We need a floor-mounted six-axis robot arm for spot welding car bodies, with its C-shaped welding gun fitted. The people asking are body shops that run two shifts and want arm and gun from one supplier. It should carry 165 kg on the flange, gun included, and reach 2,655 mm from its upright axis to the wrist centre. It has to work all the way round itself, with the three main axes at 100°/s or better and the wrist at 130°/s or better. A spot should land within half a millimetre of the last one. Arm and gun together must stay under 1.6 t, and the base with everything bolted to it has to fit a one-metre square of floor.

The gun presses with 3.5 kN, and the controller has to set force and opening for every spot. I want at least 150 mm of opening, a throat at least 450 mm deep, and weld pulses up to 9 kA. The flange is ISO 9409-1-125-6-M10 and the caps are 16 mm, ISO 5821. Plant cooling water comes at 4 bar. The robot controller and the weld timer stand in their own cabinets, so we only bring their cables to the base. The wrist lives in spatter and water spray. Cables and hoses near the gun always wear out first, so maintenance must be able to change them without opening up the rest of the arm.

We'll build 400 a year and sell in the middle of the market, so cost matters, but not ahead of uptime. We're a foundry and machine shop that also does the assembly. Two limits to design around: our lathe takes about half a metre of length, and we can't grind gear teeth after hardening.

# The design

**What 165 kg does at full stretch**

The payload weighs 165 × 9.81 = 1,619 N. The gun runs from the flange out to electrodes 614 mm away, and I estimate its centre about 350 mm out. With 215 mm from axis 5 to the flange, the load acts 565 mm from axis 5, which makes 914 N m there.

For reach I take the shoulder 312 mm ahead of axis 1, a lower arm of 1,075 mm, and a forearm of 1,280 mm whose line lies 225 mm above axis 3. With the lower arm 76° forward this gives 312 + 1,043 + 1,300 = 2,655 mm.

About axis 3 the payload makes 1,619 N × 1.865 m = 3.0 kN m. The forearm and wrist add about 1.2 by estimate, so 4.2 kN m. About axis 2 it makes 1,619 × 2.91 = 4.7 kN m, and the arm's own weight adds about as much again. A cycloidal reducer 325 mm across is rated 4.9 kN m, so it suits axis 3 but holds only about half of axis 2's load. Axis 2 needs balancing.

**Balancing the shoulder**

A counterweight 0.6 m behind the axis would need about 950 kg to give 5.6 kN m, which the 1.6 t limit rules out. I use two nested compression springs in a can that swings between two ears of the turret. Their rod pulls on a pin 202 mm from axis 2. With the arm upright the pin lies almost in line with the trunnions, and leaning either way draws the rod out.

The springs' combined rate is 62 N/mm. They are compressed 292 mm at the shortest span and 451 mm with the arm 76° forward, so they pull with 18 to 28 kN. The lever at 76° is 201 mm, which gives 5.6 kN m and leaves about 3.8 for the drive. Nearer upright the springs help less: at 25° forward they give 1.7 of about 6.5 kN m, and the drive holds 4.8. With the arm fully back and the forearm still reaching forward it comes to about the same. The reducer is rated 4.9, so there is next to no margin.

The lathe shapes the rod. A flat spring disc would need a rod of about 720 mm. I dish the disc by 224 mm, and the rod comes down to 498 mm.

**Main axes**

Axes 2 and 3 share one motor and one reducer size. 30 N m × 192.75 × 0.85 gives 4.9 kN m, and 110°/s asks 3,530 rpm of a 4,000 rpm motor.

On axis 1 a motor in line with the reducer would fill the middle and send the cables round the outside, where a whole turn winds them up. I use a hollow reducer with the motor beside it, driving through a 21 to 99 tooth pair. The harness rises through a fixed pipe in the centre. The overall ratio is 179, which gives 4.57 kN m. Static tilt at full reach is about 12 kN m by estimate, against a rating of 34.3.

Fixed stops can't allow ±180°, because lug and stop both have width. A loose dog on the base therefore swings 32° each way before it meets a pin, and the turret stops at 181°. In an overrun at full reach and 110°/s, with the payload at the flange, the dog would have to absorb about 4.6 kJ (½ × 2,500 kg m² × 1.92²). With the load 350 mm out it would be about 5.3 kJ, which is just over the 5.2 I expect it to take at most, and the arm could then run on and hit someone. Axis 1 is therefore held to 100°/s, and a safety-rated limit in the controller, which isn't in the model yet, must cut its drive just above that. This leaves 5.3 × (100 / 110)² = 4.4 kJ. The dog bends, and is then replaced. A runaway drive still gains some speed before the cut acts, and at 109°/s the dog's 5.2 kJ is used up, so before release the cut must be shown by measurement to come below that.

The lower arm stands on one side only and leans outward toward the elbow. A fork would block the elbow housing, which has to fold past it.

**Three turns through one forearm**

Motors at the wrist would hang 36 kg out at 1.28 m. That adds 450 N m to axis 3 and puts 130 mm squares next to the car body. I mount them on the back of the elbow housing and run three shafts inside each other: a 46/34 tube, a 31/19 tube and a solid 16 mm bar. They are too long for our lathe, so they are cut from bright or hardened stock, and we grind only their ends.

The inner shaft turns at 220 × 53 / 6 = 1,943 rpm. Its free span of 985 mm would whirl at about 2,000, so a bronze bush steadies it part way along, and the longest span then whirls near 7,000.

The motors could give axes 4 and 5 about 1,240 N m. Their reducers limit that to 1,000, against about 960 needed once the gun's sideways offset and the wrist head's own weight are counted. Axis 6 has 480 N m, which holds the full payload 296 mm off its axis. I estimate the gun's centre at about 130 mm.

The spur gears are hobbed in 16MnCr5 and case-hardened. Since nobody grinds the flanks afterwards, I thin the teeth to leave 0.16 of the module as play. Most pairs sit ahead of a large ratio, where this hardly counts. The axis 1 pair is the worst: 0.48 mm at a radius of 148.5 mm, through 38 to 1, moves the electrodes about 0.3 mm at full reach.

**The gun**

An air cylinder would close the gun, but it won't set force and opening for each spot. A servo motor drives a ball screw of 10 mm lead through a 2 to 1 pair. Each newton metre gives 1,068 N, so 3.5 kN takes 3.3 N m, just above the motor's continuous 3 and well under its peak of 9.

The C-arm is 50 mm aluminium 7075 plate. Its lower limb sees about 45 MPa in bending, so stiffness decides, and I expect it to open about 5 mm under force. The lower holder is copper tube, 30 mm outside and 9 inside. 3.5 kN on an 86 mm lever gives 115 MPa.

Current reaches the upper electrode by an 800 mm² laminated shunt and returns through the C-arm and a 600 mm² strap. A 2,250 A cycle average makes 2.8 and 3.8 A/mm². A 16 mm laminate disc insulates the gun from the arm. Water splits three ways: 4 l/min to each cap and 6 to the transformer.

**Castings, plates and bought parts**

At 400 a year sand patterns pay. Base, turret, lower arm, balancer can, wrist body and wrist head are ductile iron. Elbow housing and forearm are aluminium A356, because axes 2 and 3 both carry them. The forearm doesn't fit the lathe either, so both its ends are milled standing. Brackets are laser-cut. Reducers, motors, bearings, bevel pairs, ball screw and transformer are bought.

**Cables, assembly and service**

The harness has 1.47 m free between its clamps in base and turret, laid in a loop on the way, so that half a turn spreads over that length. It rises through axis 1, runs inside the lower arm and ends at a plate on the elbow. From there a separate dress pack with its own plugs and unions feeds the gun. A clamp on the wrist head splits it into two free bows, one for axes 4 and 5 and one for axis 6. At the ends of travel I expect them to bend on about 50 mm and twist about 160°, so they will wear. Moving cables usually want at least 7.5 times their diameter, or 60 mm for the gun motor's 8 mm cable and more for the thicker weld cores. Before release the bows must be reshaped, or the travel of axes 4 and 6 cut.

Assembly goes base, reducer 1, turret, lower arm, balancer, elbow, forearm with its shafts, wrist, gun, then harness. The balancer is closed in a press and pinned with the arm upright. Two M12 threads under its lid take jack screws, which hold the spring force off the pins for service.

**Check against the brief**

- Payload 165 kg: not shown yet. By estimate axis 2 holds 4.8 of 4.9 kN m, and axes 4 and 5 hold 960 of 1,000 N m. Links and gun must be weighed and the sums redone; any axis that then fails needs a larger reducer, and axis 2 a larger motor with it. Axes 2, 4 and 5 have next to no margin with the load 350 mm out, so their life is to be tested.
- Reach: met, 2,655 mm.
- All round: met, ±180°.
- Speed: met by the ratios, 100°/s on axis 1, 110 on axes 2 and 3, 150 and 220 at the wrist. Lifting the full payload at 110°/s asks about 11 kW of axis 2's 5.5 kW motor, which is all it can give, and only for a move, so full-load cycles are to be worked out and tested, and may call for a larger motor.
- Half a millimetre: to be tested. Axis 1 play alone may take 0.3.
- Mass under 1.6 t: met by estimate. I budgeted 1,258 kg, but the links add up to about 1.43 t.
- Floor: met, 865 × 824 mm with the battery box.
- Force: met, 3.5 kN. The 5 mm of C-arm opening is to be measured, and the lower holder's fatigue life at 115 MPa worked out.
- Opening and throat: met, 170 mm and about 525 mm at the weld line.
- 9 kA: sized for 10 kA pulses; heating to be tested.
- Flange and caps: met, six M10 on a 125 mm circle, and 16 mm caps to ISO 5821.
- Separate cabinets: met, their cables plug into three inlets on the base.
- Flow at 4 bar: to be tested.
- Spatter and spray: axis 5 has a shaft seal on both sides; to be tested.
- Changing the gun's cables: met, by unplugging at elbow and gun, opening three clamps and two saddles, and cutting two bands of tape.
- Cost: not costed; castings and bought parts must be priced before release.

Two more weak spots remain. The buffers of axes 2 and 3 take a jog, not a full-speed overrun, which is left to the controller's limits and the brakes. Past them the arm could hit someone, so those limits, also still to come with the controller, must be safety-rated for position and speed, and slow the arm toward each end of its travel. The motors of axes 1 to 3 have safety-rated encoders for this. Before release the limits must be shown by measurement to stop the full load in the 1° left before the buffers. Heavy sections of base, turret and can may hold small voids, so I'd cut up the first castings.

design.py (build123d, millimetres) builds the pieces and their assembly, and ends with product, the parts list, where each made piece names the folder of its shop programs. Its other words: bodies: what moves as one, the first standing still; joins: how the copies of a body hold; joints: a tree, each at 0 in the pose drawn; stops: copies that meet at the end of a range; loops: pins that close a linkage; couples: gears, screws, belts and cables; springs: their two ends; order: each copy with the way it comes from, and how far; show: about six seconds of the product at work; stands: false if it is held, hung or bolted down; mounted: what a wall, door or bench holds; yearly: how many are made in a year; spec: the ratings, loads, sizes and flows of such a product; drives: what moves each axis; tools: tool points with their payload; harnesses: wires and cables with their ends, holds and runs, cut to length. Part 1 of 6:

FILE: design.py
"""Six-axis spot welding robot, 165 kg payload and 2655 mm reach, with a servo C-gun."""
import functools
import math
from typing import NamedTuple

from build123d import *


# ---------------------------------------------------------------- axes
# Each link has its own frame on its axis: X forward, Y to the robot's left, Z up, with the arm upright and the forearm level.
SHOULDER_X, SHOULDER_Z = 312, 670
ARM_LENGTH = 1075
FOREARM_RISE, FOREARM_LENGTH = 225, 1280
FLANGE_REACH = 215
POSE = {1: -82, 2: -46, 3: 16.5, 4: 8, 5: 23, 6: -8}
TRAVEL = {1: (-180, 180), 2: (-60, 76), 3: (-150, 76), 4: (-360, 360), 5: (-125, 125), 6: (-360, 360)}  # axes 2 and 3 together swing the forearm 362

UP, DOWN = Rot(0, 0, 0), Rot(180, 0, 0)  # the ways in which a feature's own Z may point
LEFT, RIGHT = Rot(-90, 0, 0), Rot(90, 0, 0)
FORE, AFT = Rot(0, 90, 0), Rot(0, -90, 0)

TURRET = Rot(0, 0, -90)
BASE = TURRET * Rot(0, 0, -POSE[1])
ARM = TURRET * Pos(SHOULDER_X, 0, SHOULDER_Z) * Rot(0, POSE[2], 0)
ELBOW = ARM * Pos(0, 0, ARM_LENGTH) * Rot(0, POSE[3], 0)
FOREARM = ELBOW * Pos(0, 0, FOREARM_RISE) * FORE  # Z runs along axis 4
WRIST = ELBOW * Pos(FOREARM_LENGTH, 0, FOREARM_RISE) * Rot(POSE[4], 0, 0)
HEAD = WRIST * Rot(0, POSE[5], 0)
TOOL = HEAD * Pos(FLANGE_REACH, 0, 0) * Rot(POSE[6], 0, 0)

# ---------------------------------------------------------------- fits, holes and screws
PRESS, SLIP, LEAD_IN = 0.02, 0.04, 0.5  # on the shaft, off the shaft, chamfer at each seat
JOURNAL = 0.012  # k5 to m5 under a bearing
RING_LEAD = 20  # degrees, ISO 3601-2
SHRINK = {12: 0.02, 15: 0.015, 30: 0.02, 45: 0.03}  # a gear that shares its seat with a bearing is ground so much under size, and shrunk on
CIRCLIPS = {  # thickness, groove, its width, band, lug, plier hole, gap; DIN 471 on a shaft of 12, the others DIN 472 in bores
    12: (1, 11.5, 1.1, 1.8, 3.3, 1.7, 3.3), 32: (1.2, 33.7, 1.3, 3.2, 5.4, 2.5, 6.6), 75: (2.5, 78, 2.65, 6.6, 7.8, 3, 9.5), 80: (2.5, 83.5, 2.65, 7, 8.5, 3, 10)}
# All cap screws are class 12.9, and are set with thread locker.
PITCH = {3: 0.5, 4: 0.7, 5: 0.8, 6: 1, 8: 1.25, 10: 1.5, 12: 1.75, 16: 2}
CLEARANCE = {3: 3.4, 4: 4.5, 5: 5.5, 6: 6.6, 8: 9, 10: 11, 12: 13.5, 16: 17.5}  # ISO 273, medium
CAP_HEAD = {3: (5.5, 2.5), 4: (7, 3), 5: (8.5, 4), 6: (10, 5), 8: (13, 6), 10: (16, 8), 12: (18, 10), 16: (24, 14)}  # ISO 4762: head, key
COUNTERBORE = {4: 8, 5: 10, 6: 11, 8: 15, 10: 18, 12: 20, 16: 26}


def piloted(d):
    """The diameter of a pilot that slips into a bore of d; large ones get more play."""
    return d - (SLIP if d < 160 else 0.12 if d < 400 else 0.2)


class Hole(NamedTuple):
    """A round feature that goes down the -Z of its mouth: drill, tap, ream, flat (counterbore), groove, bore, seat (a bore with a lead-in), or lead (the cone over which an O-ring enters)."""
    kind: str
    mouth: Location
    d: float
    depth: float
    through: bool = False
    fine: float = 0
    pointed: bool = False

    @property
    def pitch(self):
        return self.fine or PITCH[self.d]

    @property
    def core(self):
        return round(self.d - self.pitch + 0.01, 1)

    @property
    def drilled(self):
        return self.depth if self.through or self.kind != "tap" else self.depth + 3 * self.pitch


class Screws(NamedTuple):
    """A pattern of cap screws: the seats of their heads, and the grip from a seat to the tapped face."""
    d: int
    length: int
    grip: float
    seats: list

    def clear(self, sunk=0):
        holes = [Hole("drill", seat, CLEARANCE[self.d], self.grip, True) for seat in self.seats]
        return holes + [Hole("flat", seat * Pos(0, 0, sunk), COUNTERBORE[self.d], sunk) for seat in self.seats if sunk]

    def tapped(self, through=0):
        depth = through or math.ceil(self.length - self.grip + 2 * PITCH[self.d])
        return [Hole("tap", seat * Pos(0, 0, -self.grip), self.d, depth, bool(through)) for seat in self.seats]

    def on(self, place):
        return self._replace(seats=[place * seat for seat in self.seats])

    def within(self, place):
        return self.on(place.inverse())


def spaced(count, first=0):
    return [first + 360 * k / count for k in range(count)]


def grouped(count, step):
    """Angles of three groups, one on each post of a reducer's carrier."""
    return [post + step * (k - (count - 1) / 2) for post in spaced(3) for k in range(count)]


def ring(radius, angles, place=UP):
    return [place * Rot(0, 0, a) * Pos(radius, 0, 0) for a in angles]


def grid(xs, ys, place=UP):
    return [place * Pos(x, y, 0) for x in xs for y in ys]


def polar(radius, angle, centre=(0, 0)):
    return centre[0] + radius * math.cos(math.radians(angle)), centre[1] + radius * math.sin(math.radians(angle))


# ---------------------------------------------------------------- bought drives
class Reducer(NamedTuple):
    """A two-stage cycloidal reducer with its main bearings. Z runs from the planet side (0) to the output face (length); rated torque and tilt are in N m."""
    flange_d: float
    pilot_d: float
    carrier_d: float
    bore_d: float
    length: float
    flange: tuple
    spigot_d: float
    ratio: float
    rated: float
    tilt: float
    kg: float


REDUCERS = {
    "Base": Reducer(570, 520, 480, 138, 130, (45, 95), 0, 38, 4900, 34300, 150),
    **dict.fromkeys(("Shoulder", "Elbow"), Reducer(325, 284, 256, 56, 137.5, (63.5, 98.5), 0, 192.75, 4900, 11000, 57)),
    "Wrist": Reducer(212, 170, 150, 46, 84, (30, 50), 80, 81, 1000, 2600, 13),
    "Flange": Reducer(164, 130, 116, 24, 55, (23, 35), 50, 53, 480, 1600, 5.1),
}
REDUCER_OF = {1: "Base", 2: "Shoulder", 3: "Elbow", 4: "Wrist", 5: "Wrist", 6: "Flange"}
SPIGOT = 4
CASE_SCREWS = {  # in each reducer's own frame
    "Base": Screws(12, 70, 50, ring(273, spaced(24, 7.5), Pos(0, 0, 95))),
    "Shoulder": Screws(12, 100, 77.5, ring(152.5, spaced(18, 10), Pos(0, 0, -14) * DOWN)),
    "Elbow": Screws(12, 55, 35, ring(152.5, spaced(18, 10), Pos(0, 0, 98.5))),
    "Forearm": Screws(8, 35, 20, ring(96, spaced(16), Pos(0, 0, 50))),
    "Wrist": Screws(8, 35, 20, ring(96, spaced(16), Pos(0, 0, 30) * DOWN)),
    "Flange": Screws(6, 25, 12, ring(74, spaced(16, 11.25), Pos(0, 0, 35))),
}
CARRIER_SCREWS = {
    "Base": Screws(16, 60, 36, ring(215, [a + 8 * k for a in spaced(4, -2) for k in range(5)], Pos(0, 0, 166))),  # four like groups; the cheek and motor 1 stand between them
    "Shoulder": Screws(16, 150, 117.9, ring(102, grouped(4, 15), Pos(0, 0, 19.6) * DOWN)),
    "Elbow": Screws(12, 45, 28, ring(102, grouped(6, 15), Pos(0, 0, 165.5))),
    "Forearm": Screws(10, 50, 36, ring(58, [a + 60 for a in grouped(3, 24)], Pos(0, 0, 120))),
    "Wrist": Screws(10, 100, 88, ring(53, grouped(3, 18.5), Pos(0, 0, -4) * DOWN)),
    "Flange": Screws(8, 20, 9, ring(49, spaced(12, 15), Pos(0, 0, 64))),
}


class ORing(NamedTuple):
    """An O-ring at z: in the face there, or in a groove round a pilot. The groove squeezes it by a fifth."""
    bore: float
    cord: float
    z: float = 0
    on_pilot: bool = False

    @property
    def place(self):
        return Pos(0, 0, self.z - 0.4 * self.cord * (not self.on_pilot))

    @property
    def groove(self):
        r, z = (self.bore + self.cord) / 2, self.place.position.Z
        wide, high = (share * self.cord for share in ((0.4, 0.65) if self.on_pilot else (0.65, 0.4)))
        return [(r - wide, z - high), (r + wide, z - high), (r + wide, z + high), (r - wide, z + high)]


# The forearm, the wrist body, its two covers, the cross sleeves and the upper cradle plate are bedded in flange sealant, which is not drawn
CASE_RINGS = {axis: ORing(REDUCERS[REDUCER_OF[axis]].pilot_d - 1.8 * 2.5, 2.5, z, True) for axis, z in {1: 37, 2: 56, 3: 56, 4: 24, 5: 56, 6: 18}.items()}
CARRIER_RINGS = {axis: ORing(*size, REDUCERS[REDUCER_OF[axis]].length) for axis, size in {1: (394, 3), 2: (236, 3), 3: (176, 3), 4: (136, 2), 5: (86, 2), 6: (66, 2)}.items()}
MOTOR_RING, HOLDER_RING = ORing(118, 3), ORing(20, 2.5)  # the latter lies behind the lower holder
SHANK_RING, MANIFOLD_RING = ORing(13.5, 2, -1.5, True), ORing(12, 2)


class Motor(NamedTuple):
    """An AC servo motor with brake and absolute encoder. Its flange lies on z = 0, its keyed shaft points up."""
    square: float
    length: float
    cap: float
    pilot_d: float
    bolt_circle: float
    flange: float
    shaft_d: float
    shoulder: float
    tip: float
    key: float
    screw: tuple
    plug_way: Location
    kg: float
    plugs: tuple = ("M23", "M23")


MOTORS = {
    "Main": Motor(174, 212, 48, 114.3, 200, 18, 35, 8, 60, 10, (12, 35), FORE, 29, ("M40", "M23")),
    "Wrist": Motor(130, 160, 40, 110, 145, 14, 24, 21, 58, 8, (8, 25), UP, 12),
    "Gun": Motor(90, 84, 28, 50, 100, 8, 14, 18, 36, 4, (6, 20), FORE, 2.8),
}
MOTOR_SCREWS = {name: Screws(*m.screw, m.flange, ring(m.bolt_circle / 2, spaced(4, 45), Pos(0, 0, -m.flange) * DOWN)) for name, m in MOTORS.items()}
SOCKETS = {"M23": (26, 19, 24), "M40": (43, 28, 34)}  # the angled sockets on each motor: size, rise, reach
END_SCREW, END_WASHER = Screws(8, 20, 6, [UP]), (8.4, 40, 5)  # they hold a pinion on its motor
MOTOR_GAP, SUN_TOP = 34, 40  # from motor 2 or 3 to its reducer, and from there to the end of its input gear
SHAFT_SEALS = {"Pipe": (100, 120, 12), "Roll": (58, 80, 8), "Inner eye": (50, 80, 8), "Outer eye": (50, 72, 8), "Knuckle": (50, 72, 7), "Cover": (170, 190, 10)}  # DIN 3760 A
BEARINGS = {"6002": (15, 32, 9), "6006": (30, 55, 13), "6009": (45, 75, 16), "6910": (50, 72, 12), "3201": (12, 32, 16), "22208": (40, 80, 23)}  # ISO 15
SPACERS = {  # bore, outside, length; the shims and the bend spacer are ground to set the bevel gears' backlash, the support rings give a bearing its shoulder
    "Shim": (15.1, 21, 1), "Twist shim": (15.1, 28, 1), "Bend shim": (30.1, 37, 1), "Bend spacer": (30.1, 37, 10), "Screw spacer": (12.1, 17, 5), "Eye spacer": (40.1, 50, 18.5),
    "Roll support": (45.1, 55, 3), "Bend support": (30.1, 37, 2)}
WAVE_SPRINGS = {"Twist": (25, 31, 3), "Bend": (47, 54, 3)}  # bore, outside, fitted height; they draw each shaft back against the bearing behind its bevel gear
THRUST_CAGE = (15.1, 28, 3)  # AXK 1528 with one washer
DOWEL_SIZE, SMALL_DOWEL = (10, 20), (6, 16)
GAUGE_HOLE = (6, 8)  # at an axis's zero a setting gauge enters such a hole in both of its links


class Gear(NamedTuple):
    """A spur gear: teeth from z = 0 to face, then the hub to its length; a keyway on +X, and perhaps a recess (diameter, depth) at z = 0."""
    module: float
    teeth: int
    face: float
    hub_d: float
    length: float
    bore: float
    key: float
    recess: tuple = ()
    shrunk: bool = False

    @property
    def tip_d(self):
        return self.module * (self.teeth + 2)

    @property
    def ground_bore(self):
        return self.bore - (SHRINK[self.bore] if self.shrunk else 0)


CIRCLIP_RIM = 4  # of a 32 bore, beyond its bearing
GEARS = {
    "Centre gear": Gear(3, 99, 26, 0, 26, 120, 0),
    "Base pinion": Gear(3, 21, 30, 50, 53, 35, 10),
    "Roll pinion": Gear(2, 50, 18, 42, 71, 24, 8, (32, 14)),
    "Roll gear": Gear(2, 76, 20, 56, 38, 45, 5, (BEARINGS["6006"][1], BEARINGS["6006"][2] + WAVE_SPRINGS["Bend"][2]), shrunk=True),
    "Wrist pinion": Gear(2, 36, 16, 42, 38, 24, 8),
    "Bend gear": Gear(2, 54, 18, 44, 31, 30, 5, (BEARINGS["6002"][1], BEARINGS["6002"][2] + WAVE_SPRINGS["Twist"][2]), shrunk=True),
    "Twist gear": Gear(2, 54, 16, 30, 19, 15, 5, shrunk=True),
    "Cross gear": Gear(2, 50, 16, 30, 20, 15, 5, shrunk=True),
    "Gun gear": Gear(1.5, 40, 16, 0, 16, 12, 4, shrunk=True),
    "Gun pinion": Gear(1.5, 20, 18, 0, 18, 14, 4),
}
BACKLASH = 0.08  # of the module; it leaves room for the quench, as no wheel here grinds the flanks afterwards
KEY_W, KEY_L, KEY_SUNK = 5, 16, 3  # DIN 6885 A 5 x 5 x 16
SMALL_KEY = (14, 4)  # DIN 6885 A 4 x 4 x 14
KEY_PROUD = {4: 1.5, 5: 2, 8: 3, 10: 3}
BEVELS = {"Large": (3, 24, 30, 44, 60), "Small": (2, 22, 15, 26, 38)}  # module, teeth, bore, hub, mounting distance
SET_SCREW = (5, 5)
BEVEL_HOLES = {size: [Hole("tap", Pos(0, hub / 2, 0.8 * back) * LEFT, SET_SCREW[0], (hub - inside) / 2 + 1, True)] for size, (_, _, inside, hub, back) in BEVELS.items()}


def centres(one, other):
    return GEARS[one].module * (GEARS[one].teeth + GEARS[other].teeth) / 2


def meshed(pinion, wheel, angle):
    """Where a pinion lies beside a wheel at that angle, turned so that their teeth mesh."""
    p, w = GEARS[pinion].teeth, GEARS[wheel].teeth
    return Rot(0, 0, angle) * Pos(centres(pinion, wheel), 0, 0) * Rot(0, 0, 180 + (180 + angle * w) / p)


# ---------------------------------------------------------------- base
PLATE_X, PLATE_Y, PLATE_T, PLATE_R = 348, 412, 26, 70  # half sizes
DECK_Z, BASE_WALL = 200, 11
SKIRT_R = (318, 296)  # at the floor, at the deck
LOBE_X, LOBE_Y, LOBE_LEAN = 222, 406, 6
BOX_X, BOX_Y = -440, 185  # connector box
WINDOW = (310, 140)  # behind the connector panel
POT_FLOOR = (122, 145)  # grease floor under the reducer
PIPE_D, PIPE_BORE, PIPE_TOP = 100, 86, 368
ANCHOR_PAD, ANCHOR_D = 40, 22  # eight M20 anchors
ANCHORS = [(sx * x, sy * y) for x, y in ((308, 300), (262, 368)) for sx in (1, -1) for sy in (1, -1)]
BASE_CLAMP = Pos(-180, -110, 80) * AFT  # its screws face the window
PAN, PAN_T = Pos(0, 0, 10) * DOWN, 2  # it shuts the base from below, and carries the harness's loop
PAN_QUARTER = [(300, 60, 150), (206, 218, 20), (206, 390, 54)]
PAN_SCREWS = Screws(6, 16, PAN_T, grid((-186, 186), (-370, 370), Pos(0, 0, PAN_T)))
PIPE_MOUTHS = [Pos(0, 0, POT_FLOOR[0]) * DOWN, Pos(0, 0, PIPE_TOP)]  # each has a flared plastic bush
LIFTING_POINTS = grid((-120, 120), (-335, 335), Pos(0, 0, DECK_Z - 4))  # for M16 eyebolts
# the stop of axis 1: the turret's lug swings a dog over to one of two pins, so that it stops one degree past half a turn either way
# The drive's peak leaves it elastic. In an overrun at full load and speed (4.4 kJ) the dog bends over its pin, takes up to 5.2 kJ, and is then replaced.
STOP_BLOCK_AT, STOP_BLOCK_SIZE = Pos(-375, 0, DECK_Z), (130, 236, 74)
STOP_BLOCK_HEEL = (-14, 62)  # its rear corners are cut off: from this x, to this half width
STOP_BLOCK_SCREWS = Screws(16, 60, 36, [Pos(x, way * y, 36) for x, y in ((-43, 48), (45, 30), (45, 98)) for way in (1, -1)])
DOG, DOG_T, DOG_HUB, DOG_NOSE, DOG_LENGTH, DOG_SWING = STOP_BLOCK_AT * Pos(-33, 0, STOP_BLOCK_SIZE[2]), 25, 38, 16, 100, 32
DOG_TAPER, STOP_PIN_D, STOP_PIN_FOOT = math.degrees(math.asin((DOG_HUB - DOG_NOSE) / DOG_LENGTH)), 40, (36, 60)
STOP_PINS = [DOG, *(DOG * Rot(0, 0, way * (DOG_SWING - DOG_TAPER)) * Pos(60, way * (DOG_HUB + STOP_PIN_D / 2)) for way in (1, -1))]
BASE_PLUG = Rot(0, 0, -20) * Pos(299.2, 0, 174) * FORE  # old grease leaves each gear room by such a plug
# each earth screw has a serrated washer on a bare spot face: one outside for the cell's bonding conductor, three inside for the two live inlets and the panel
EARTH_PAD, EARTH_PAD_SIZE, EARTH_SPOT = Pos(-205, 90, 112) * DOWN, (32, 100, 20), (24, 2)
EARTH_POINTS = [place * Pos(0, 0, -EARTH_SPOT[1]) for place in (Pos(-318, -240, PLATE_T), *grid((0,), (34, 0, -34), EARTH_PAD))]
EARTH_WASHER, EARTH_NUT = (8.4, 15, 0.8), (8, 13, 6.8)  # DIN 6798 A, ISO 4032
EARTH_SCREW = Screws(8, 12, EARTH_WASHER[2], [Pos(0, 0, EARTH_WASHER[2])])
REDUCER_1 = Pos(0, 0, DECK_Z - REDUCERS["Base"].flange[0])
GASKET_T, PANEL_T, PANEL_SIZE = 2, 4, (356, 180)
PANEL = Pos(BOX_X - GASKET_T, 0, 102) * AFT * Rot(0, 0, -90)  # X across, Y up, Z out
PANEL_FACE = Pos(0, 0, PANEL_T)
PANEL_SCREWS = Screws(6, 16, PANEL_T + GASKET_T, grid((-167, 0, 167), (-81, 81), PANEL_FACE))
INLET_SIZES = {"Inlet": (60, 83), "Power inlet": (108, 130)}  # housings 10B and 24B: length of the cut-out, pitch of the screws
INLET_W, INLET_HEIGHT, INLET_BACK = 35, 28, 16
INLET_SCREWS = {name: Screws(4, 10, 5, grid((-16, 16), (-pitch / 2, pitch / 2), Pos(0, 0, 5))) for name, (_, pitch) in INLET_SIZES.items()}
PANEL_INLETS = [("Inlet", PANEL_FACE * Pos(-36, 12)), ("Inlet", PANEL_FACE * Pos(-108, 40) * Rot(0, 0, 90)), ("Power inlet", PANEL_FACE * Pos(18, 0))]  # weld supply, encoders, motors
UNIONS = grid((-132, -92), (-46,), PANEL_FACE)  # cooling water in and out: below and beside all that is live, so that a leak runs to the floor
UNION_THREAD, UNION_ENDS, UNION_NUT = (26, 1.5), (-28, 24), (30, 5)
PANEL_EARTH = Pos(-44, -54)  # both faces are masked round its bolt, as they are under the standoffs and the inlets' screws
PANEL_EARTH_SCREW = Screws(8, 20, PANEL_T + EARTH_WASHER[2], [PANEL_EARTH * PANEL_FACE * Pos(0, 0, EARTH_WASHER[2])])
BATTERY_BOX = PANEL_FACE * Pos(98, 0, 0)
BATTERY_SCREWS = Screws(4, 8, 3, grid((-46, 46), (-55, 55), BATTERY_BOX * Pos(0, 0, 3)))
BATTERY_LEAD = (98, -50)
BOARD_SIZE, BOARD_T, BOARD_HOLES, STANDOFF = (96, 80), 1.6, ((-43, 43), (-35, 35)), 10
BOARD = Pos(98, 8, -STANDOFF) * DOWN
BOARD_SCREWS = Screws(3, 6, BOARD_T, grid(*BOARD_HOLES, BOARD * Pos(0, 0, BOARD_T)))
STANDOFFS = grid(*BOARD_HOLES, BOARD * Pos(0, 0, -STANDOFF))

# ---------------------------------------------------------------- cable clamps
class Clamp(NamedTuple):
    """A two-part block clamp, DIN 3015: it stands on z = 0, and the bundle runs along its Y."""
    bore: float
    width: float
    height: float
    screw_pitch: float
    screw_length: int


CLAMPS = {"Trunk": Clamp(54, 86, 66, 66, 75), "Large": Clamp(48, 86, 66, 66, 75), "Small": Clamp(36, 85, 60, 60, 70)}
CLAMP_DEPTH = 30
CLAMP_SCREWS = {name: Screws(6, c.screw_length, c.height, grid((-c.screw_pitch / 2, c.screw_pitch / 2), (0,), Pos(0, 0, c.height))) for name, c in CLAMPS.items()}
SADDLES, SADDLE_WALL = {"Large": 47, "Small": 36}, 5  # by their bores; they hold a bundle close to a pad
SADDLE_SCREWS = {name: Screws(6, 16, SADDLE_WALL, grid((-d / 2 - 12.5, d / 2 + 12.5), (0,), Pos(0, 0, SADDLE_WALL))) for name, d in SADDLES.items()}

# ---------------------------------------------------------------- turret
TURRET_Z, COLLAR_R, COLLAR_TOP = 280, 286, 303
TRAY_FLOOR, TRAY_KNEE, TRAY_RIM, TRAY_WALL = 322, 352, 396, 24
TRAY = [(335, 362, 250), (-335, 362, 60), (-335, -325, 315), (335, -325, 315)]
GEAR_ROOM_R, GEAR_ROOM_TOP, GEAR_COVER_TOP = 160, 336, 356
SUMP_R, SUMP_TOP = 192, 294  # the gear room meets the carrier inside its O-ring, and that lies inside the screws
TURRET_LUG, LUG_CHAMFER = (342, 20), 14  # for the stop of axis 1: reach, half width; a chamfer of its tip lies flat on the dog
MOTOR_1_ANGLE, MOTOR_1_Z = 245, 362
MOTOR_1_XY = polar(centres("Base pinion", "Centre gear"), MOTOR_1_ANGLE)
MOTOR_1 = Pos(*MOTOR_1_XY, MOTOR_1_Z) * DOWN * Rot(0, 0, 100)
CENTRE_GEAR = Pos(0, 0, 303)
PINION_1 = meshed("Base pinion", "Centre gear", MOTOR_1_ANGLE) * Pos(0, 0, 301)
CENTRE_GEAR_SCREWS = Screws(8, 25, 16, ring(76, spaced(6), Pos(0, 0, 16)))
CHEEK_R, CHEEK_RECESS_R, CHEEK_Y, CARRIER_2_Y = 202, 184, (-170, -30), -5
CARRIER_2 = Pos(0, CARRIER_2_Y - REDUCERS["Shoulder"].length, 0) * LEFT
REDUCER_2 = Pos(SHOULDER_X, 0, SHOULDER_Z) * CARRIER_2
MOTOR_2 = REDUCER_2 * Pos(0, 0, -MOTOR_GAP) * Rot(0, 0, 90)
BALANCER_Y, TRUNNION = 175, (-478, 642)
EAR_GAP, EAR_T, EAR_R, EAR_BOSS = 150, 40, 72, 4  # from the balancer's middle to each ear
LEFT_EAR = [(110, 356), (110, 398, 10), (70, 412, 70), (-15, 508, 200)]
RIGHT_EAR = [(-272, TRAY_FLOOR - 12), (-240, TRAY_FLOOR - 12), (-240, 545, 80)]
# the right ear stands in a haunch along the tray's wall, and a rib beside the carrier's screws ties it to the gear cover
HAUNCH, HAUNCH_ARC = [(231, TRAY_FLOOR - 12), (276, TRAY_FLOOR - 12), (322, TRAY_KNEE), (322, 380), (262, 380, 20), (238, TRAY_FLOOR + 4, 6), (231, TRAY_FLOOR - 1)], (148, 204)
EAR_RIB, EAR_RIB_Y = [(-272, TRAY_FLOOR - 10), (-84, TRAY_FLOOR - 10), (-84, 366, 20), (-240, 456, 60), (-326, 476, 20), (-326, TRAY_KNEE + 8, 20)], (22, 52)
COLLAR_GROOVES = ((15, 140), (212, 345))  # cored from below, from angle to angle; the collar is solid under the ear and the lug
TRUNNIONS = [Pos(TRUNNION[0], BALANCER_Y, TRUNNION[1]) * side * Pos(0, 0, EAR_GAP + EAR_T + EAR_BOSS) for side in (LEFT, RIGHT)]
PIN_D, PIN_SHANK, PIN_HEAD = 40, 50, 10
TRUNNION_SCREWS = Screws(6, 16, 3.5, ring(36, spaced(4, 45), Pos(0, 0, 3.5)))
HANGER_T, HANGER_DROP = 10, 102
HANGERS = [Pos(x, BALANCER_Y + EAR_GAP + EAR_T + EAR_BOSS, z) * LEFT * Rot(0, 0, 180) for x, z in ((-90, 500), (-345, 488))]  # Y up, Z out
HANGER_SCREWS = Screws(8, 25, HANGER_T, grid((-24, 24), (0,), Pos(0, 0, HANGER_T)))
HANGER_CLAMP = Pos(0, -HANGER_DROP, HANGER_T) * Rot(0, 0, 90)
TURRET_CLAMP = Pos(-290, -19, 470) * RIGHT * Rot(0, 0, 90)
STOP_R, STOP_Y, STOP_ANGLE, LUG_HALF = 232, -58, 54, 24  # the arm's lug, from its centre line
BUFFER_D, BUFFER_H = 30, 20
GAUGE_2 = Rot(0, -60, 0)
BUFFERS = [Pos(SHOULDER_X, STOP_Y, SHOULDER_Z) * Rot(0, STOP_ANGLE + end + way, 0) * Pos(way * (LUG_HALF + BUFFER_H), 0, STOP_R) * face
           for end, way, face in zip(TRAVEL[2], (-1, 1), (FORE, AFT))]  # one degree past each end of the travel
TURRET_NIPPLES = [Pos(*polar(120, 20), GEAR_COVER_TOP), Pos(SHOULDER_X - 128, CHEEK_Y[0], SHOULDER_Z) * RIGHT]
CHEEK_VENT = Pos(SHOULDER_X, CHEEK_Y[0], SHOULDER_Z + 126) * RIGHT  # the breather stands above the grease
DRAIN_ANGLE = 110
CHEEK_DRAIN = Pos(SHOULDER_X, -114, SHOULDER_Z) * Rot(0, DRAIN_ANGLE, 0) * Pos(0, 0, CHEEK_R + 6)

# ---------------------------------------------------------------- lower arm
HUB_R, HUB_Y = 200, (-26, 62)
ARM_ROWS = [  # z along the arm; rear and front x; inner and outer y
    (-110, -330, 290, 0, 244), (20, -255, 240, 0, 254), (150, -180, 202, 14, 272), (280, -146, 178, 62, 290), (410, -131, 160, 104, 302),
    (540, -124, 146, 128, 309), (670, -120, 137, 141, 312), (800, -122, 134, 147, 312), (930, -129, 137, 148, 307), (1060, -141, 141, 148, 295)]
ARM_ROOM = [  # the cored hollow
    (20, -232, 212, 66, 206), (150, -152, 178, 66, 238), (280, -127, 162, 80, 276), (410, -121, 150, 115, 289), (540, -114, 136, 138, 296),
    (670, -110, 127, 151, 299), (800, -111, 123, 160, 299), (930, -80, 86, 190, 295), (1060, -20, 20, 225, 288)]
ARM_EDGE, ARM_CROWN = 18, 5
# behind the hub the inner wall runs on down, and the rear wall meets it in a haunch beside the rod's way: its (y, z) outline and its front x
ARM_HAUNCH, ARM_HAUNCH_X = [(HUB_Y[0], 100), (HUB_Y[1] - 2, 100), (80, 200, 90), (190, 230), (HUB_Y[0], 230)], -70
ROD_PIN, ROD_PIN_R, FORK = (-200, -26), 58, (145, 205)
PIN_PAD = Pos(ROD_PIN[0], 260, ROD_PIN[1]) * LEFT
PIN_LAND, PIN_LAND_SIZE = Pos(ROD_PIN[0], FORK[0], ROD_PIN[1]) * LEFT, (58, 4)  # on the inner boss; it is faced in one set-up with the pad
PIN_SCREWS = Screws(5, 16, 4.5, ring(32, spaced(4, 45), Pos(0, 0, 4.5)))
PIN_LENGTH = 138
ELBOW_HUB_R, ELBOW_HUB_Y, RECESS_R, RECESS_FLOOR = 152, (147, 298), 130, 182
ARM_CLAMPS = [Pos(15, 72, -50) * LEFT, Pos(0, 250, ARM_LENGTH - 8) * LEFT * Rot(-15, 0, 0)]
ARM_PADS = [Pos(42, 302, 296) * LEFT, Pos(0, 318, 860) * LEFT]  # for the user's equipment
ARM_BAR = Pos(146, 200, 905) * FORE  # a raised bar across the front, under the elbow
ARM_NIPPLE = Pos(60, HUB_Y[1] - 14, 0) * LEFT
REDUCER_3 = Pos(0, ELBOW_HUB_Y[0] + 7 - REDUCERS["Elbow"].length, 0) * LEFT
CARRIER_3 = Pos(0, 0, ARM_LENGTH) * REDUCER_3 * Rot(0, 0, 30)
ELBOW_STOP_R, ELBOW_STOP_Y, ELBOW_STOP_ANGLE, ELBOW_LUG = 196, 112, 157, 44  # the lug that ends the travel of axis 3

# ---------------------------------------------------------------- balancer: Z runs from the trunnions to the rod's pin
PIN_AT = (TURRET.inverse() * ARM * Pos(ROD_PIN[0], 0, ROD_PIN[1])).position
PIN_SPAN = math.dist((PIN_AT.X, PIN_AT.Z), TRUNNION)
BALANCER = TURRET * Pos(TRUNNION[0], BALANCER_Y, TRUNNION[1]) * Rot(0, math.degrees(math.atan2(PIN_AT.X - TRUNNION[0], PIN_AT.Z - TRUNNION[1])), 0)
ROD = BALANCER * Pos(0, 0, PIN_SPAN)
CAN_R, CAN_BORE, CAN_ENDS, CAN_BOSS = 139, 254, (-248, 364), 147
CAN_SQUARE, CAN_CORNER, CAN_FLANGE, FRONT_T = 143, 72, 34, 25
CAN_DOWELS = ring(145, (63, 243), Pos(0, 0, CAN_ENDS[1]))
FRONT_SCREWS = Screws(12, 35, 12, ring(150, [a + b for a in spaced(4, 45) for b in (-7, 7)], Pos(0, 0, CAN_ENDS[1] + 12)))
LID_D, LID_T, LID_HOLE = 130, 4, 90
LID_SCREWS = Screws(6, 12, LID_T, ring(55, spaced(4, 45), Pos(0, 0, LID_T)))
LID = Pos(0, 0, CAN_ENDS[0]) * DOWN
CAN_FLOOR, JACK_HOLES = 22, ring(56, spaced(2), LID)  # two M12 jack screws under the lid take the springs' force off the pins
ROD_D, ROD_THREAD, ROD_PITCH, ROD_LENGTH, ROD_ENDS = 45, 36, 3, 498, (80, 48)
ROD_TAIL = (30, 14, 24)  # diameter, length, across flats: a socket holds the rod here, through the can's lid
ROD_NUT = (55, 36)  # across flats, height
EYE_R, EYE_T, EYE_SHANK = 54, 54, 184
ROD_REAR = -EYE_SHANK + ROD_ENDS[1] - ROD_LENGTH
# the eye is tightened on the rod's shoulder; two set screws then stand in the relief behind the thread, at whatever angle it has seated
LOCK_SCREW, LOCK_SCREW_Z = (6, 10), 8.5 - EYE_SHANK
GUIDE_D, GUIDE_LENGTH, GUIDE_FLANGE = 60, 84, (88, 10)
GUIDE_LINER = (ROD_D, ROD_D + 5, 30)  # two self-lubricating liners, behind a scraper
GUIDE_SCREWS = Screws(5, 20, GUIDE_FLANGE[1], ring(37, spaced(4), Pos(0, 0, GUIDE_FLANGE[1])))  # their heads stand beside the flats of the eye's shank
CUP_D, CUP_DEPTH, CUP_FLOOR, CUP_T = 244, 224, 26, 22  # the spring disc is dished so that the rod fits the lathe
CUP_SEAT = ROD_REAR + ROD_ENDS[0] - CUP_DEPTH
SPRING_FITTED = CAN_ENDS[1] - PIN_SPAN - CUP_SEAT
SPRING_FREE = 845
SPRINGS = {"Outer": (240, 25, 11), "Inner": (180, 20, 14.5)}  # outside, wire, active coils; their ends are ground flat

# ---------------------------------------------------------------- elbow housing and forearm (lengths along axis 4 count from axis 3)
HOUSING_R, HOUSING_Y = 174, (0, 80)
GEAR_BOX_X, GEAR_BOX_Y, GEAR_BOX_TOP, GEAR_BOX_EDGE = (140, 300), 136, 356, 20
# level sections of the housing: z; rear and front x; left y and right y, each at the rear and at the front; radius of the front corners
GEAR_BOX_ROWS = [(z, 144, 296, (GEAR_BOX_Y, left), right, 26) for z, left, right in (
    (116, 122, (-170, -151)), (175, 122, (-174, -149)), (230, 122, (-168, -139)), (285, 122, (-152, -128)), (GEAR_BOX_TOP - GEAR_BOX_EDGE, 121, (-GEAR_BOX_Y, -121)))]
CHIN_ROWS = [(-116, 80, 126, (72, 72), (4, 2), 10), (-60, 104, 181, (77, 78), (-12, -60), 13), (-5, 118, 233, (88, 91), (-34, -106), 16), (42, 131, 274, (110, 107), (-80, -135), 20),
             (80, 140, 292, (128, 118), (-134, -148), 24), GEAR_BOX_ROWS[0]]
HOOD, HOOD_Y = [(160, 222), (126, 170, 70), (88, 160, 3), (160, 84)], (120, 135)  # the left wall runs out in a horn over reducer 3
SCALLOP, SCALLOP_R, SCALLOP_FLOOR = (70, 262), 112, 127  # and is hollowed beside motor 5
GEAR_BAY, ELBOW_POCKET = (158, 274), 122
MOTOR_3 = REDUCER_3 * Pos(0, 0, -MOTOR_GAP) * Rot(0, 0, -90)
AXIS_4 = Pos(0, 0, FOREARM_RISE) * FORE
WRIST_DRIVES = {4: ("Roll pinion", "Roll gear", -56), 5: ("Wrist pinion", "Bend gear", 133), 6: ("Wrist pinion", "Twist gear", -133)}
WRIST_ROTORS = {axis: meshed(*drive) * Pos(0, 0, GEAR_BOX_X[0]) for axis, drive in WRIST_DRIVES.items()}
WRIST_MOTORS = {axis: Pos(WRIST_ROTORS[axis].position) * Rot(0, 0, turn) for axis, turn in ((4, 180), (5, 90), (6, 90))}
# the harness comes straight up from axis 3 to a saddle on the gear box's left side
ELBOW_SADDLES = {"Large": Pos(252, 131, 306) * LEFT * Rot(0, 0, -112), "Small": Pos(225, -180, 226) * Rot(0, 0, 15) * RIGHT * Rot(0, 0, -100)}
ELBOW_BUFFERS = [Rot(0, ELBOW_STOP_ANGLE - end + way, 0) * Pos(way * (ELBOW_LUG / 2 + BUFFER_H), ELBOW_STOP_Y, ELBOW_STOP_R) * face
                 for end, way, face in zip(TRAVEL[3], (1, -1), (AFT, FORE))]  # one degree past each end of the travel
# the first buffer's horn stands on a foot along the hub's rim, clear of the lug: its (radius, y) outline, where it starts and its arc
HORN_FOOT = [(HOUSING_R - 4, 10), (HOUSING_R + 10, 10), (ELBOW_STOP_R + 14, 66, 30), (ELBOW_STOP_R + 14, ELBOW_STOP_Y - 22, 4), (HOUSING_R - 4, ELBOW_STOP_Y - 22)]
HORN_FOOT_AT, HORN_FOOT_ARC = Rot(0, ELBOW_STOP_ANGLE - TRAVEL[3][0] - 5, 0) * LEFT * Rot(0, 0, -90), 42
# a plate on the gear box carries the harness, and reaches back beside motor 6 to the dress pack's plugs
OUTRIGGER, OUTRIGGER_T, OUTRIGGER_PAD = Pos(0, 0, 378), 10, (236, 282, -66, 44)
OUTRIGGER_SCREWS = Screws(8, 25, OUTRIGGER_T, grid((258,), (-50, 30), Pos(0, 0, OUTRIGGER_T)))
OUTRIGGER_SADDLE, OUTRIGGER_CLAMP = OUTRIGGER * Pos(322, -20, OUTRIGGER_T) * Rot(0, 0, -14), OUTRIGGER * Pos(40, -200) * DOWN * Rot(0, 0, 90)
# the dress pack wears, and so has plugs of its own on a plate; Y down, Z aft
JUNCTION_SIZE, JUNCTION_T = (168, 120), 10
JUNCTION, JUNCTION_FACE = OUTRIGGER * Pos(-10, -200, OUTRIGGER_T + JUNCTION_SIZE[1] / 2) * AFT * Rot(0, 0, 90), Pos(0, 0, JUNCTION_T)
JUNCTION_SCREWS = Screws(6, 20, OUTRIGGER_T, grid((-45, 45), (0,), Pos(0, JUNCTION_SIZE[1] / 2 + OUTRIGGER_T, JUNCTION_T / 2) * LEFT))
JUNCTION_INLET, JUNCTION_UNIONS, COUPLERS = JUNCTION_FACE * Pos(0, -4), *(grid((x,), (-38, 4), JUNCTION_FACE) for x in (-61, 61))
# a box on a gasket shuts the inlet's wire side, and the weld cores enter it by a gland
JUNCTION_BOX_AT, JUNCTION_BOX_SIZE, JUNCTION_ROOM = JUNCTION_INLET * Pos(0, 0, -JUNCTION_T - GASKET_T), (64, 100, 48), (42, 74, 38)
JUNCTION_BOX_SCREWS = Screws(4, 20, JUNCTION_T + GASKET_T, grid((-26.5, 26.5), (-34, 34), Pos(0, 0, JUNCTION_T + GASKET_T)))
GLAND, GLAND_THREAD, GLAND_SIZE = Pos(0, 0, -JUNCTION_BOX_SIZE[2]) * DOWN, (32, 1.5), (36, 9, 28, 19)  # across flats, thread, height, way through its insert
COUPLER_THREAD, COUPLER_ENDS = (25, 1.5), (-26, 20)
ELBOW_NIPPLES = [Pos(250, GEAR_BOX_Y, 225) * LEFT, Pos(0, HOUSING_Y[0], -118) * RIGHT]
ELBOW_PLUGS = [Pos(196, 0, GEAR_BOX_TOP), Pos(0, HOUSING_Y[0], 118) * RIGHT]
FOREARM_END, FOREARM_PILOT, FOREARM_FLANGE = 915, 164, (120, 322)  # flange: radius, front face
SNOUT, ROLL_BEARINGS, BULKHEAD = 244, (250, 840), (834, 868)  # the bulkhead carries the roll shaft's front bearing, and keeps the grease at reducer 4
FOREARM_OUTSIDE = [(97, 322), (90, 352, 60), (64, 430, 200), (57, 800, 30), (100, 832, 16), (106, 856, 30), (106, FOREARM_END)]
FOREARM_INSIDE = [(80, FOREARM_END), (80, BULKHEAD[1], 6), (34.5, BULKHEAD[1]), (34.5, BULKHEAD[0]), (45, BULKHEAD[0], 5),
                  (52, 430, 200), (68, 345, 16), (33, 325, 10), (33, SNOUT)]
FOREARM_FLATS, FOREARM_FLAT_W = [(67, 380), (58, 812)], 46  # a flat runs along each side of the tube: half its span, z
FOREARM_SCREWS = Screws(10, 40, 22, ring(109, spaced(16, 11.25), Pos(0, 0, FOREARM_FLANGE[1])))
REDUCER_4 = Pos(0, 0, FOREARM_END - REDUCERS["Wrist"].flange[0])
FOREARM_PAD = Pos(-118, 0, 872) * AFT
FOREARM_PLUGS = [FOREARM_PAD * Pos(6, 0), Pos(106, 0, 878) * FORE]
FOREARM_SADDLE = Rot(0, 0, -82) * Pos(78, 0, 720) * FORE * Rot(0, 0, 140)  # it sends the dress pack up past the bell, into its bow round the wrist
INDEX_PLATE, INDEX_T = Pos(0, 110, 884) * LEFT * Rot(0, 0, 180), 4  # it points across axis 4 at the wrist; Y forward, Z out
INDEX_SCREWS = Screws(6, 16, INDEX_T, grid((0,), (-15, 3), Pos(0, 0, INDEX_T)))
SHAFTS = {  # bar, bore, seats, from, to, length of the rear and of the front seat, keys at
    "Roll": (46, 34, 45, 229, 880, 40, 43, (240, 869)),
    "Bend": (31, 19, 30, 193, 1238, 34, 43, (204, 1228.5)),  # its rear end is the seat of the twist shaft's wave spring
    "Twist": (16, 0, 15, 161, 1262, 30, 25, (171, 1252)),
}
SHAFT_LEAD, TWIST_LEAD = 1, 0.4  # the chamfer on each end; the hard shaft only has its edges broken
FRONT_SEATS = {name: shaft[2] + JOURNAL + SHRINK[shaft[2]] * (name == "Twist") for name, shaft in SHAFTS.items()}  # a bearing passes over the other two
GEAR_PLANES = {"Twist": 161, "Bend": 181, "Roll": 212}
# the twist shaft is hardened shafting, and runs in two needle cages in the bend shaft's hardened end; a bush half way along keeps it from whirling at 1950 rpm
NEEDLE_CAGE, CAGE_SPACER, STEADY_AT = (16, 20, 17), (17, 19.9, 42), 700  # K 16 x 20 x 17: bore, outside, length
RACE = (NEEDLE_CAGE[1], 2 * NEEDLE_CAGE[2] + CAGE_SPACER[2] + 0.4)  # bore, depth
RACE_FLOOR = SHAFTS["Bend"][4] - RACE[1]

# ---------------------------------------------------------------- wrist
ADAPTER_X, ADAPTER_R = (-311, -255), 92
NECK = [(92, -255), (92, -235), (71, -235), (66, -200, 60), (50, -146, 120), (48, -100, 200), (48, 0)]  # radius, x
NECK_BORE = 80  # as cast, it passes over the tips of the large bevel gear
NECK_PILOT, KNUCKLE_R, KNUCKLE_Y = 90, 63, (-59, 56)
WRIST_SCREWS = Screws(8, 35, 20, ring(82, spaced(16, 11.25), Pos(-235, 0, 0) * FORE))
TUBE_D, TUBE_SEAT, TUBE_X = 66, 60, (-290, -70)  # carries the bend shaft's front bearing
WRIST_NIPPLE = Pos(-185, 0, -66) * DOWN
REDUCER_5 = Pos(0, KNUCKLE_Y[1] + REDUCERS["Wrist"].length, 0) * RIGHT
COVER_R, COVER_T, COVER_SKIRT, KIDNEY_W, KIDNEY_ARC = 99, 14, 12, 28, 50  # the skirt holds a shaft seal, which runs on the ground pilot of reducer 5
COVER_PLUG = Pos(0, 0, COVER_T - 2)
HEAD_GAP, SIDE_GAP, HEAD_RING_Y, HEAD_RING_R = KNUCKLE_Y[1] + 2, 2 - KNUCKLE_Y[0], 90, 106
BARREL_R, BARREL_X = 84, (124, 165)
CROSS_X = centres("Cross gear", "Cross gear")
SIDE_CASE_R, SIDE_FLOOR, SIDE_FACE, SIDE_COVER_T = 88, 81, 112, 10
SIDE_ROOM_R = 56
SIDE_COVER = Pos(0, -SIDE_FACE, 0) * RIGHT
SIDE_SCREWS = Screws(6, 20, SIDE_COVER_T, [Pos(x, y, SIDE_COVER_T) for x, y in ((-78, 0), (-28, 73), (-28, -73), (58, 78), (58, -78), (135, 58), (135, -58))])
SIDE_PLUGS, SIDE_CLAMP = grid((60,), (-48, 48), Pos(0, 0, SIDE_COVER_T)), Pos(30, 0, SIDE_COVER_T) * Rot(0, 0, 90)
HEAD_PLUGS = [Pos(140, 0, 0) * way * Pos(0, 0, BARREL_R) for way in (UP, DOWN)]
CARTRIDGES = [Pos(x, 0, 0) * RIGHT * Rot(0, 0, turn) for x, turn in ((0, 0), (CROSS_X, 180 / GEARS["Cross gear"].teeth))]
SLEEVE_FLANGE = (76, 5)  # each cartridge slips in by hand; its screws pass through holes in its gear
SLEEVE_SCREWS = Screws(5, 16, SLEEVE_FLANGE[1], ring(32, spaced(4, 45), Pos(0, 0, SIDE_FLOOR + SLEEVE_FLANGE[1])))
SLEEVE_D, SLEEVE_Z, CROSS_SHAFT_Z = 50, (39, 87), (18, 108)  # from the bevel gears' apex
REDUCER_6 = Pos(BARREL_X[1] - REDUCERS["Flange"].flange[0], 0, 0) * FORE
FLANGE_D, FLANGE_T, FLANGE_RECESS, FLANGE_CIRCLE = 160, 18, 80, 125  # ISO 9409-1-125-6-M10

# ---------------------------------------------------------------- gun: X leaves the flange, the electrodes close along -Z
class Bush(NamedTuple):
    """A collared insulating bush round a screw, with a steel washer (bore, outside, thickness) between it and the head."""
    bore: float
    d: float
    length: float
    collar: tuple
    washer: tuple

    @property
    def rise(self):
        return self.collar[1] + self.washer[2]

    def holes(self, screws, z, depth):
        return [Hole("drill", Pos(seat.position.X, seat.position.Y, z), self.d + 0.5, depth, True) for seat in screws.seats]


BUSHES = {"Flange": Bush(10.2, 14, 16, (21, 2), (10.5, 20, 2)), "Holder": Bush(6.2, 9, 16, (13, 2), (6.4, 12, 1.6))}
SPACER_D, SPACER_LENGTH, DISC_T, BACK_T, GUN_PLATE_T = 164, 84, 16, 22, 16  # the disc insulates the gun from the robot
SPACER_SCREWS = Screws(10, 70, 55, ring(FLANGE_CIRCLE / 2, spaced(6), Pos(0, 0, 55)))
DOWEL = Rot(0, 0, 30) * Pos(FLANGE_CIRCLE / 2, 0, 0)
DISC = Pos(SPACER_LENGTH, 0, 0) * FORE
DISC_DOWELS = ring(42, spaced(2, 90)) + ring(FLANGE_CIRCLE / 2, spaced(2), Pos(0, 0, DISC_T))  # two in each face, so that none bridges it
BACK_PLATE, BACK_FLOOR = DISC * Pos(0, 0, DISC_T), 7.5
BACK_SCREWS = Screws(10, 50, DISC_T + BACK_FLOOR + BUSHES["Flange"].rise, ring(FLANGE_CIRCLE / 2, spaced(6, 30), Pos(0, 0, BACK_FLOOR + BUSHES["Flange"].rise)))
TRANSFORMER_X, TRANSFORMER_Y, TRANSFORMER_Z = (124, 436), 66, (-100, 65)
CRADLE_X, CRADLE_Y = (SPACER_LENGTH + DISC_T + BACK_T, 440), 65
CRADLES = [Pos(0, 0, TRANSFORMER_Z[1]), Pos(0, 0, TRANSFORMER_Z[0]) * DOWN]
CRADLE_WINDOW = (226, 366, 45)  # from x, to x, half width
CRADLE_DOWELS = [Pos(x, 0, GUN_PLATE_T / 2) * way for x, way in zip(CRADLE_X, (AFT, FORE))]
WALL_T = 20
CRADLE_REAR_SCREWS = Screws(8, 40, BACK_T, grid((0,), (-55, 55), Pos(CRADLE_X[0] - BACK_T, 0, GUN_PLATE_T / 2) * AFT))
CRADLE_FRONT_SCREWS = Screws(8, 35, WALL_T - 1, grid((0,), (-55, 55), Pos(CRADLE_X[1] + WALL_T - 1, 0, GUN_PLATE_T / 2) * FORE))
TRANSFORMER_SCREWS = Screws(8, 20, 7, grid((170, 385), (-36, 36), Pos(0, 0, 7)))

TERMINAL_BOX, TERMINAL_BOX_SIZE, BOX_WALL = Pos(320, 0, TRANSFORMER_Z[1] + GUN_PLATE_T + GASKET_T), (216, 100, 108), 5  # it shuts the cradle's window, on a gasket
TERMINAL_BOX_SCREWS = Screws(5, 16, BOX_WALL + GASKET_T, grid((-70, 40), (-57, 57), Pos(0, 0, BOX_WALL)))
BOX_HUMP, BOX_RIBS = (-10, 125), range(24, 90, 14)  # it is higher behind this x, and ribbed across its front
WELD_INLET = Pos(-45, -TERMINAL_BOX_SIZE[1] / 2, 74) * RIGHT * Rot(0, 0, 90)
SENSOR_SOCKET = Pos(-32, 30, BOX_HUMP[1] + 8)  # the thermostat's lead comes up to it from a housing on the transformer's edge
SENSOR_HOUSING, SENSOR_SIZE = Pos(303, TRANSFORMER_Y, 67) * LEFT, (150, 36, 16)
SENSOR_LEAD = Pos(-SENSOR_SIZE[0] / 2 - 10, 0, SENSOR_SIZE[2] / 2) * AFT
BRACKET_T, LIFTING_EYES = 10, [((440, 143), 42, 50), ((276, 182), 34, 36)]  # a hoist takes the gun by one of two eyes: centre, radius, hole
BRACKET_SCREWS = Screws(8, 20, BRACKET_T, [Pos(x, TRANSFORMER_Y + BRACKET_T, z) * LEFT for x, z in ((402, 54), (424, 54), (319, 112))])  # the last goes into the terminal box
# under the box stand the transformer's two primary posts on their insulator, and its earth boss
PRIMARY_BLOCK, PRIMARY_BLOCK_SIZE, POST_D, POST_LENGTH, POST_RISE = Pos(250, 0, TRANSFORMER_Z[1]), (36, 80, 20), 20, 22, 8
PRIMARY_POSTS = grid((0,), (-22, 22), Pos(0, 0, PRIMARY_BLOCK_SIZE[2] + POST_RISE))
TERMINAL_WASHER = (8.4, 16, 1.6)
POST_SCREW = Screws(8, 12, TERMINAL_WASHER[2], [Pos(0, 0, TERMINAL_WASHER[2])])
TRANSFORMER_EARTH = Pos(288, 0, TRANSFORMER_Z[1] + 10)
GUN_CLAMP = Pos(200, -TRANSFORMER_Y, 15) * RIGHT * Rot(0, 0, 60)
RAM_X, RAM_D, RAM_Z, STROKE, OVERTRAVEL = 614, 50, (-245, 50), 170, 5
WELD_FORCE = 3500  # the amplifier limits the motor to this
RAM = Pos(RAM_X, 0, 0)
GUIDE_X, GUIDE_ROD_D, GUIDE_ROD_TOP = 546, 16, 48
DECK, NOSE_Z, NOSE_R = (-146, -124), -214, 44
GUIDE_BUSHES = {"Ram": (RAM_D, RAM_D + 5, 30), "Rod": (GUIDE_ROD_D, GUIDE_ROD_D + 2, 20)}  # bore, outside, length
SCRAPERS = {"Ram": (RAM_D, 60, 7), "Rod": (GUIDE_ROD_D, 24, 4), "Balancer": (ROD_D, 55, 7)}  # they keep spatter and water out of the bushes
NOSES = {"Ram": Pos(RAM_X, 0, NOSE_Z), "Rod": Pos(GUIDE_X, 0, NOSE_Z)}
RAM_NIPPLE = Pos(RAM_X + NOSE_R, 0, -171) * FORE
# The screw housing is round-nosed and tapers upward; behind a crease that slants forward, it narrows to a spine over the guide rod.
BARREL_REAR, BARREL_TOP, BARREL_NOSE_R = 520, 85, 28
BARREL_ROWS = [  # z; front x and half width; x of the crease, half width of the spine
    (DECK[1], 680, 50, 572, 26), (-60, 680, 50, 590, 27), (10, 680, 46, 612, 31), (50, 681, 43, 629, 36), (BARREL_TOP, 683, 42, 640, 39)]
BARREL_ROOM = (56, (533, 13), (658, 16))  # cored: round the ram; the end and half width of a slot to the rear and of one to the front
BARREL_SCREWS = Screws(8, 40, 21, [Pos(x, way * y, DECK[0] + 1) * DOWN for x, y in ((585, 38), (658, 33)) for way in (1, -1)])
CASE_TOP, CASE_FLOOR, CASE_LID_T = 132, 109, 14
STACK_DOWELS = [grid((x,), (-y, y), Pos(0, 0, z)) for x, y, z in ((606, 41, DECK[1]), (560, 26, BARREL_TOP), (560, 26, CASE_TOP))]  # they line up ram, ball screw and motor
THRUST_BEARING = RAM * Pos(0, 0, BARREL_TOP + CIRCLIP_RIM)
CASE_LID_SCREWS = Screws(6, 70, CASE_TOP + 7 - BARREL_TOP, [Pos(x, way * y, CASE_TOP + 7) for x, y in ((540, 21), (650, 33)) for way in (1, -1)])
GUN_GEAR = RAM * Pos(0, 0, 110)
GUN_PINION = GUN_GEAR * meshed("Gun pinion", "Gun gear", 0)
GUN_MOTOR = Pos(GUN_PINION.position.X, 0, CASE_TOP + CASE_LID_T) * DOWN * Rot(0, 0, 90)
BALL_SCREW, BALL_NUT = (16, 10, -170), (28, 35, 48, 10)  # diameter, lead, lower end, with 15 in hand for worn caps; body, its length, flange, its thickness
NUT_SCREWS = Screws(5, 16, BALL_NUT[3], ring(19, spaced(4, 45), Pos(0, 0, RAM_Z[1] + BALL_NUT[3])))
# a steel yoke is pressed and pinned on the ram's neck, and carries the guide rod; the live holder is screwed under it, on an insulator
YOKE_T, HOLDER_PAD_T, RAM_NECK, RAM_SPIGOT_D = 14, 3, (42, -224), 28
CROSS_PIN, CROSS_PIN_SIZE = Pos(0, 0, RAM_Z[0] - YOKE_T / 2 + 0.5) * LEFT, (6, 40)
HOLDER_REAR, HOLDER_Y, HOLDER_Z, HOLDER_TOP = 532, 15, -326, RAM_Z[0] - YOKE_T - HOLDER_PAD_T
HOLDER_CHIN, HOLDER_LEAN = 640, 15  # its front leans out from there
HOLDER = [(HOLDER_REAR, HOLDER_TOP), (HOLDER_REAR, -294, 4), (590, -296, 12), (598, HOLDER_Z, 2), (HOLDER_CHIN, HOLDER_Z, 2),
          (HOLDER_CHIN + (HOLDER_TOP - HOLDER_Z) * math.tan(math.radians(HOLDER_LEAN)), HOLDER_TOP, 2)]
HOLDER_SCREWS = Screws(6, 30, YOKE_T + HOLDER_PAD_T + BUSHES["Holder"].rise, grid((567, 581), (0,), Pos(0, 0, RAM_Z[0] + BUSHES["Holder"].rise)))
TIP_Z, CAP_SIZE, CAP_SOCKET, CAP_TAPER = -433, (16, 20), (12, 9.5), 1 / 10  # caps to ISO 5821
SHANK_D, SHANK_FLATS, SHANK_THREAD, SHANK_PITCH = 24, (22, 10), (16, 14), 1.5
SHANK_RELIEF, SHANK_GLAND = (13.8, -3, 3), 17  # an O-ring lies between the two, inside the shoulder that carries the current
WATER_BORE, WATER_TUBE, WATER_TUBE_GAP = 8, (4, 6), 3  # the water reaches each cap through an inner tube, and comes back round it
SHANKS = {"Upper": HOLDER_Z - TIP_Z - CAP_SIZE[1], "Lower": 42}
SHANK_COLLARS = {"Upper": [(SHANK_D / 2, 18), (8.5, 26)], "Lower": [(SHANK_D / 2, 24)]}  # radius, height; from there each tapers to its cap
C_ARM_T, C_ARM_EDGE = 50, 4
C_ARM = [(492, -170, 6), (492, -358, 12), (96, -436, 44), (84, -708, 40), (528, -708, 6), (528, -766, 6), (482, -766, 8), (462, -750, 14), (436, -750, 200), (-8, -790, 70),
         (0, -610, 300), (-10, -500, 300), (2, -354, 70), (386, -298, 30), (386, -170, 6)]
LOWER_ROD_D, LOWER_ROD_BORE, LOWER_ROD_Z, LOWER_BEND, LOWER_GRIP = 30, 9, -730, 42, (458, 528)
LOWER_ROD_TOP = TIP_Z - STROKE - CAP_SIZE[1] - SHANKS["Lower"]
LOWER_FLOOR, LOWER_CHAMBER, TUBE_BUSH = Pos(LOWER_GRIP[0], 0, LOWER_ROD_Z) * FORE, 22, (WATER_TUBE[1], 10, 12)  # the bush parts feed from return
SLIT_W, SLIT_SAW, SLIT_END = 2, 80, (494, -778)  # the arm's nose is slit, and two screws draw it shut on the lower holder
LOWER_SCREWS = Screws(8, 40, (C_ARM_T + SLIT_W) / 2 - 8, [Pos(x, C_ARM_T / 2 - 8, -754) * LEFT for x in (494, 514)])
INSULATOR_T, INSULATOR_SIZE, INSULATOR_AT = 4, (96, 84), (439, -238)
LUG_Y = (-CRADLE_Y - 2, -C_ARM_T / 2 - INSULATOR_T)
INSULATORS = [Pos(INSULATOR_AT[0], 0, INSULATOR_AT[1]) * side * Pos(0, 0, C_ARM_T / 2) for side in (LEFT, RIGHT)]
CLAMP_PLATE_T, BOLT_SLEEVE, SLEEVE_SUNK = 10, (12.5, 20, 62.8), 5  # the insulating sleeves reach into the lug and carry the shear
C_ARM_HOLES_AT = ((-29, 29), (-24, 24))
C_ARM_SCREWS = Screws(12, 100, C_ARM_T + 2 * INSULATOR_T + CLAMP_PLATE_T, grid(*C_ARM_HOLES_AT, INSULATORS[0] * Pos(0, 0, INSULATOR_T + CLAMP_PLATE_T)))
TERMINAL_X, TERMINAL_Z = (250, 280), -168
STRAP_T, STRAP_W, STRAP_LOOP_R, STRAP_BEND_R, STRAP_Z, STRAP_END = 15, 40, 40, 25, (-124, -228), 434  # z: its start, the middle of its loop
STRAP_TERMINAL_SCREWS = Screws(8, 35, STRAP_T, [Pos(TERMINAL_X[0] - STRAP_T, 0, z) * AFT for z in (-136, -156)])
STRAP_ARM_SCREWS = Screws(8, 35, STRAP_T, grid((402, 422), (0,), Pos(0, 0, C_ARM[0][1] + STRAP_T)))
SHUNT, SHUNT_END_SIZE = (20, 40), (36, 26, 96)  # a pack of copper foils with a block on each end, which arches in one plane behind the gun's body
SHUNT_POLE, SHUNT_POLE_END = (300, 328, -HOLDER_Y, 3), -153
SHUNT_FEET = [Pos(314, -HOLDER_Y, -140) * RIGHT * Rot(0, 0, -135), Pos(550, -HOLDER_Y, -280) * RIGHT * Rot(0, 0, 15)]  # the pack leaves along Y
SHUNT_ENDS = [place * Pos(0, 0, SHUNT_END_SIZE[2]) * DOWN for place in SHUNT_FEET]
SHUNT_SCREWS = Screws(8, 110, SHUNT_END_SIZE[2], grid((-8, 8), (0,), Pos(0, 0, SHUNT_END_SIZE[2])))
HOSE_BLOCK_AT, HOSE_BLOCK_SIZE = Pos(684, -26, 43) * FORE, (166, 32, 22)  # on the screw housing's nose; X down
HOSE_BLOCK_SCREWS = Screws(6, 35, HOSE_BLOCK_SIZE[2], grid((-17, 53), (8,), Pos(0, 0, HOSE_BLOCK_SIZE[2])))
HOSE_BLOCK_PORTS = [Pos(x, -HOSE_BLOCK_SIZE[1] / 2, HOSE_BLOCK_SIZE[2] / 2) * RIGHT * Rot(0, 0, -90) for x in (60, -60)]
HOSE_BLOCK_ENDS = [Pos(0, -5, HOSE_BLOCK_SIZE[2] / 2) * way * Pos(0, 0, HOSE_BLOCK_SIZE[0] / 2) for way in (FORE, AFT)]  # its gallery is drilled from both, and plugged
CORNER_BLOCK_AT, CORNER_BLOCK_SIZE = Pos(573, 23, CASE_TOP + CASE_LID_T), (66, 30, 24)  # behind the motor it turns the water to the far side
CORNER_BLOCK_SCREWS = Screws(6, 35, CORNER_BLOCK_SIZE[2], grid((3, 23), (0,), Pos(0, 0, CORNER_BLOCK_SIZE[2])))
CORNER = Pos(-18, 0, CORNER_BLOCK_SIZE[2] / 2)
CORNER_PORTS = [CORNER * way * Pos(0, 0, CORNER_BLOCK_SIZE[1] / 2) for way in (AFT, RIGHT)]
